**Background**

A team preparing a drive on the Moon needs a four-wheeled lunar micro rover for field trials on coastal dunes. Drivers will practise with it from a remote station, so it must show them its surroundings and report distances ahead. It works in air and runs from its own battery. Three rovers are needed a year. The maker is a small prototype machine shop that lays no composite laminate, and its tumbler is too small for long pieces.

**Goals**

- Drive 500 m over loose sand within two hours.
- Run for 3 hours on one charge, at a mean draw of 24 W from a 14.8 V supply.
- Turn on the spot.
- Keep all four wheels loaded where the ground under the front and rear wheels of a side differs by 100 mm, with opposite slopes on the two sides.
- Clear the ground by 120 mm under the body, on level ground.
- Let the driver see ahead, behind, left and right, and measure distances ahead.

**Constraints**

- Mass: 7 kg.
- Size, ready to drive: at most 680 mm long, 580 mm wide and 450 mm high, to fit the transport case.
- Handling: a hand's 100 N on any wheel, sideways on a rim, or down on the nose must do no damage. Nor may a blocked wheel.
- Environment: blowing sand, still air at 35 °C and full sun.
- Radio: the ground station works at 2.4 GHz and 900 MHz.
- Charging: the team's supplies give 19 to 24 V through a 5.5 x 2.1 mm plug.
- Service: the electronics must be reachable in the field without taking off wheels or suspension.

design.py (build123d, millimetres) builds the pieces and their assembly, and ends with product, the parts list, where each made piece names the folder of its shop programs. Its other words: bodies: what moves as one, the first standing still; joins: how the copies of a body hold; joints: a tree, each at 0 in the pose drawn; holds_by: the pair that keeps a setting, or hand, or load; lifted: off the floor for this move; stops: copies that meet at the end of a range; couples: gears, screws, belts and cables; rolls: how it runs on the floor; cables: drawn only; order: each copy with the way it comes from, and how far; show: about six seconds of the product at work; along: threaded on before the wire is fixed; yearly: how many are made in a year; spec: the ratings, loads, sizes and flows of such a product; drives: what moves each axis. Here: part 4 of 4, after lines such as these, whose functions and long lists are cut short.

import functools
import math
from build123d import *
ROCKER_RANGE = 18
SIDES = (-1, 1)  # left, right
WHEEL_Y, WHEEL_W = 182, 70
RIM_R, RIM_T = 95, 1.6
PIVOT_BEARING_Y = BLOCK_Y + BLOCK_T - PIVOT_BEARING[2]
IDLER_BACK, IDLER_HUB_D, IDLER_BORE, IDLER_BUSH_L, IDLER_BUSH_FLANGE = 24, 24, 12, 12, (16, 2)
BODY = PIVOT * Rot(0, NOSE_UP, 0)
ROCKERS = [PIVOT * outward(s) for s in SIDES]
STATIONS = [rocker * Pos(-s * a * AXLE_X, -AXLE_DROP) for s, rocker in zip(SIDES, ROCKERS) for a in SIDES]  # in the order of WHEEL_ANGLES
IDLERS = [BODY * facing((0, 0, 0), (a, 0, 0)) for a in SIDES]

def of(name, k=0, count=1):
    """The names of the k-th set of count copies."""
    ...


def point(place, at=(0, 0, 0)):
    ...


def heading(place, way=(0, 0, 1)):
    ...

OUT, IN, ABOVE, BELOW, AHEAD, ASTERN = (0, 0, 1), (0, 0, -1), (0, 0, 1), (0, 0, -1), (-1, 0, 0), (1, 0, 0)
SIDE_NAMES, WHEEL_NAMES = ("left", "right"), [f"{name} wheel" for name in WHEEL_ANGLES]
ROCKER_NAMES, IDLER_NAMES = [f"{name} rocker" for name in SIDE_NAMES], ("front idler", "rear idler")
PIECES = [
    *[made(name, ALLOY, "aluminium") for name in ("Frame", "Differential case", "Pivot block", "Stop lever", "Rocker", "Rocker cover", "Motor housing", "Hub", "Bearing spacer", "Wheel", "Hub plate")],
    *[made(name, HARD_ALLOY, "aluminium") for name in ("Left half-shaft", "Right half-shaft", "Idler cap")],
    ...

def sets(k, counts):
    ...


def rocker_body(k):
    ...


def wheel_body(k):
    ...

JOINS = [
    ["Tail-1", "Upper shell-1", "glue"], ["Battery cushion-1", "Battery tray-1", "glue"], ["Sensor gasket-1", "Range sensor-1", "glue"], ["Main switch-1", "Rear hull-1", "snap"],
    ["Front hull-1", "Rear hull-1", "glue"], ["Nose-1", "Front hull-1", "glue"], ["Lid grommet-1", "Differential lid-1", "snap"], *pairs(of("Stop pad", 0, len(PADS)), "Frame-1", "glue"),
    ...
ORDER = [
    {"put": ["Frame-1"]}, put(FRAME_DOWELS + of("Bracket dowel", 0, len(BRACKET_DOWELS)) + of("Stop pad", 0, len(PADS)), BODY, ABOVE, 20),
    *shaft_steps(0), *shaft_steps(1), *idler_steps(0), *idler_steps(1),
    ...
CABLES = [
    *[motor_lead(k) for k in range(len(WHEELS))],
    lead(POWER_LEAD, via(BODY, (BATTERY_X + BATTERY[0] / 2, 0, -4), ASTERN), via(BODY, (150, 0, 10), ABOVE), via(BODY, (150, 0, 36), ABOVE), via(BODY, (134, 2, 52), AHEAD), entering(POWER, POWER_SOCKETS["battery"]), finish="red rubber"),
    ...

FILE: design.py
product = {
    "name": "Four-wheeled lunar micro rover",
    "yearly": 3,
    "pieces": {name: entry for piece in PIECES for name, entry in piece.items()},
    "bodies": {"body": ["Frame-1"], **{name: rocker_body(k) for k, name in enumerate(ROCKER_NAMES)}, **{name: wheel_body(k) for k, name in enumerate(WHEEL_NAMES)},
               **{name: sets(k, {"Idler gear": 1, "Idler bush": 1}) for k, name in enumerate(IDLER_NAMES)}},
    "joins": JOINS,
    "joints": [
        *[{"name": name, "type": "hinge", "on": "body", "moves": name, "at": point(at, (0, 0, PIVOT_BEARING_Y)), "axis": [0, 1, 0], "range": [-ROCKER_RANGE, ROCKER_RANGE], "holds_by": "load", "lifted": True} for name, at in zip(ROCKER_NAMES, ROCKERS)],
        *[{"name": name, "type": "hinge", "on": "body", "moves": name, "at": point(at, (0, 0, IDLER_BACK - IDLER_BUSH_L / 3)), "axis": heading(BODY, ASTERN)} for name, at in zip(IDLER_NAMES, IDLERS)],
        *[{"name": name, "type": "hinge", "on": ROCKER_NAMES[k // 2], "moves": name, "at": point(STATIONS[k], (0, 0, WHEEL_Y + WHEEL_W / 2)), "axis": [0, -1, 0]} for k, name in enumerate(WHEEL_NAMES)],
    ],
    "stops": [{"joint": name, "at": end * ROCKER_RANGE, "between": [*of("Stop lever", k), of("Stop pad", k, 2)[end > 0]]} for k, name in enumerate(ROCKER_NAMES) for end in SIDES],
    "couples": [{"follows": "front idler", "drive": "left rocker", "ratio": -1, "between": ["Idler gear-1", "Side gear-1"]},
                {"follows": "rear idler", "drive": "left rocker", "ratio": 1, "between": ["Idler gear-2", "Side gear-1"]},
                {"follows": "right rocker", "drive": "front idler", "ratio": 1, "between": ["Side gear-2", "Idler gear-1"]}],
    "drives": [{"joint": name, "by": of("Gearmotor", k) + of("Gearmotor shaft", k), "rated": 4.5, "peak": 7, "speed": 60} for k, name in enumerate(WHEEL_NAMES)],
    "rolls": {"along": [-1, 0, 0], "wheels": [[name, *of("Wheel", k)] for k, name in enumerate(WHEEL_NAMES)]},
    "cables": CABLES,
    "order": ORDER,
    "show": [{"move": {"roll": 250}, "seconds": 2.5}, {"move": {"roll": 330, "left rocker": 12}, "seconds": 1}, {"move": {"roll": 480, "left rocker": -12}, "seconds": 1.6},
             {"move": {"roll": 560, "left rocker": 0}, "seconds": 1}],
    # Loads: a hand's 100 N on a wheel drives its rocker onto the stop; a wheel stalls at the gearmotor's peak; a hand shoves a rim sideways, or leans on the nose
    "spec": {"size": [600, 540, None], "grams": 7000, "volts": 14.8, "watts": 24, "run_hours": 3, "loads": [
        {"joint": "left rocker", "newton_metres": 19}, {"joint": "front left wheel", "newton_metres": 7},
        {"on": "Wheel-1", "newtons": 100, "way": [0, 1, 0], "at": point(STATIONS[0], (0, -RIM_R, WHEEL_Y + WHEEL_W))},
        {"on": "Nose-1", "newtons": 100, "way": [0, 0, -1], "at": point(BODY, (-200, 0, 145))}]},
}
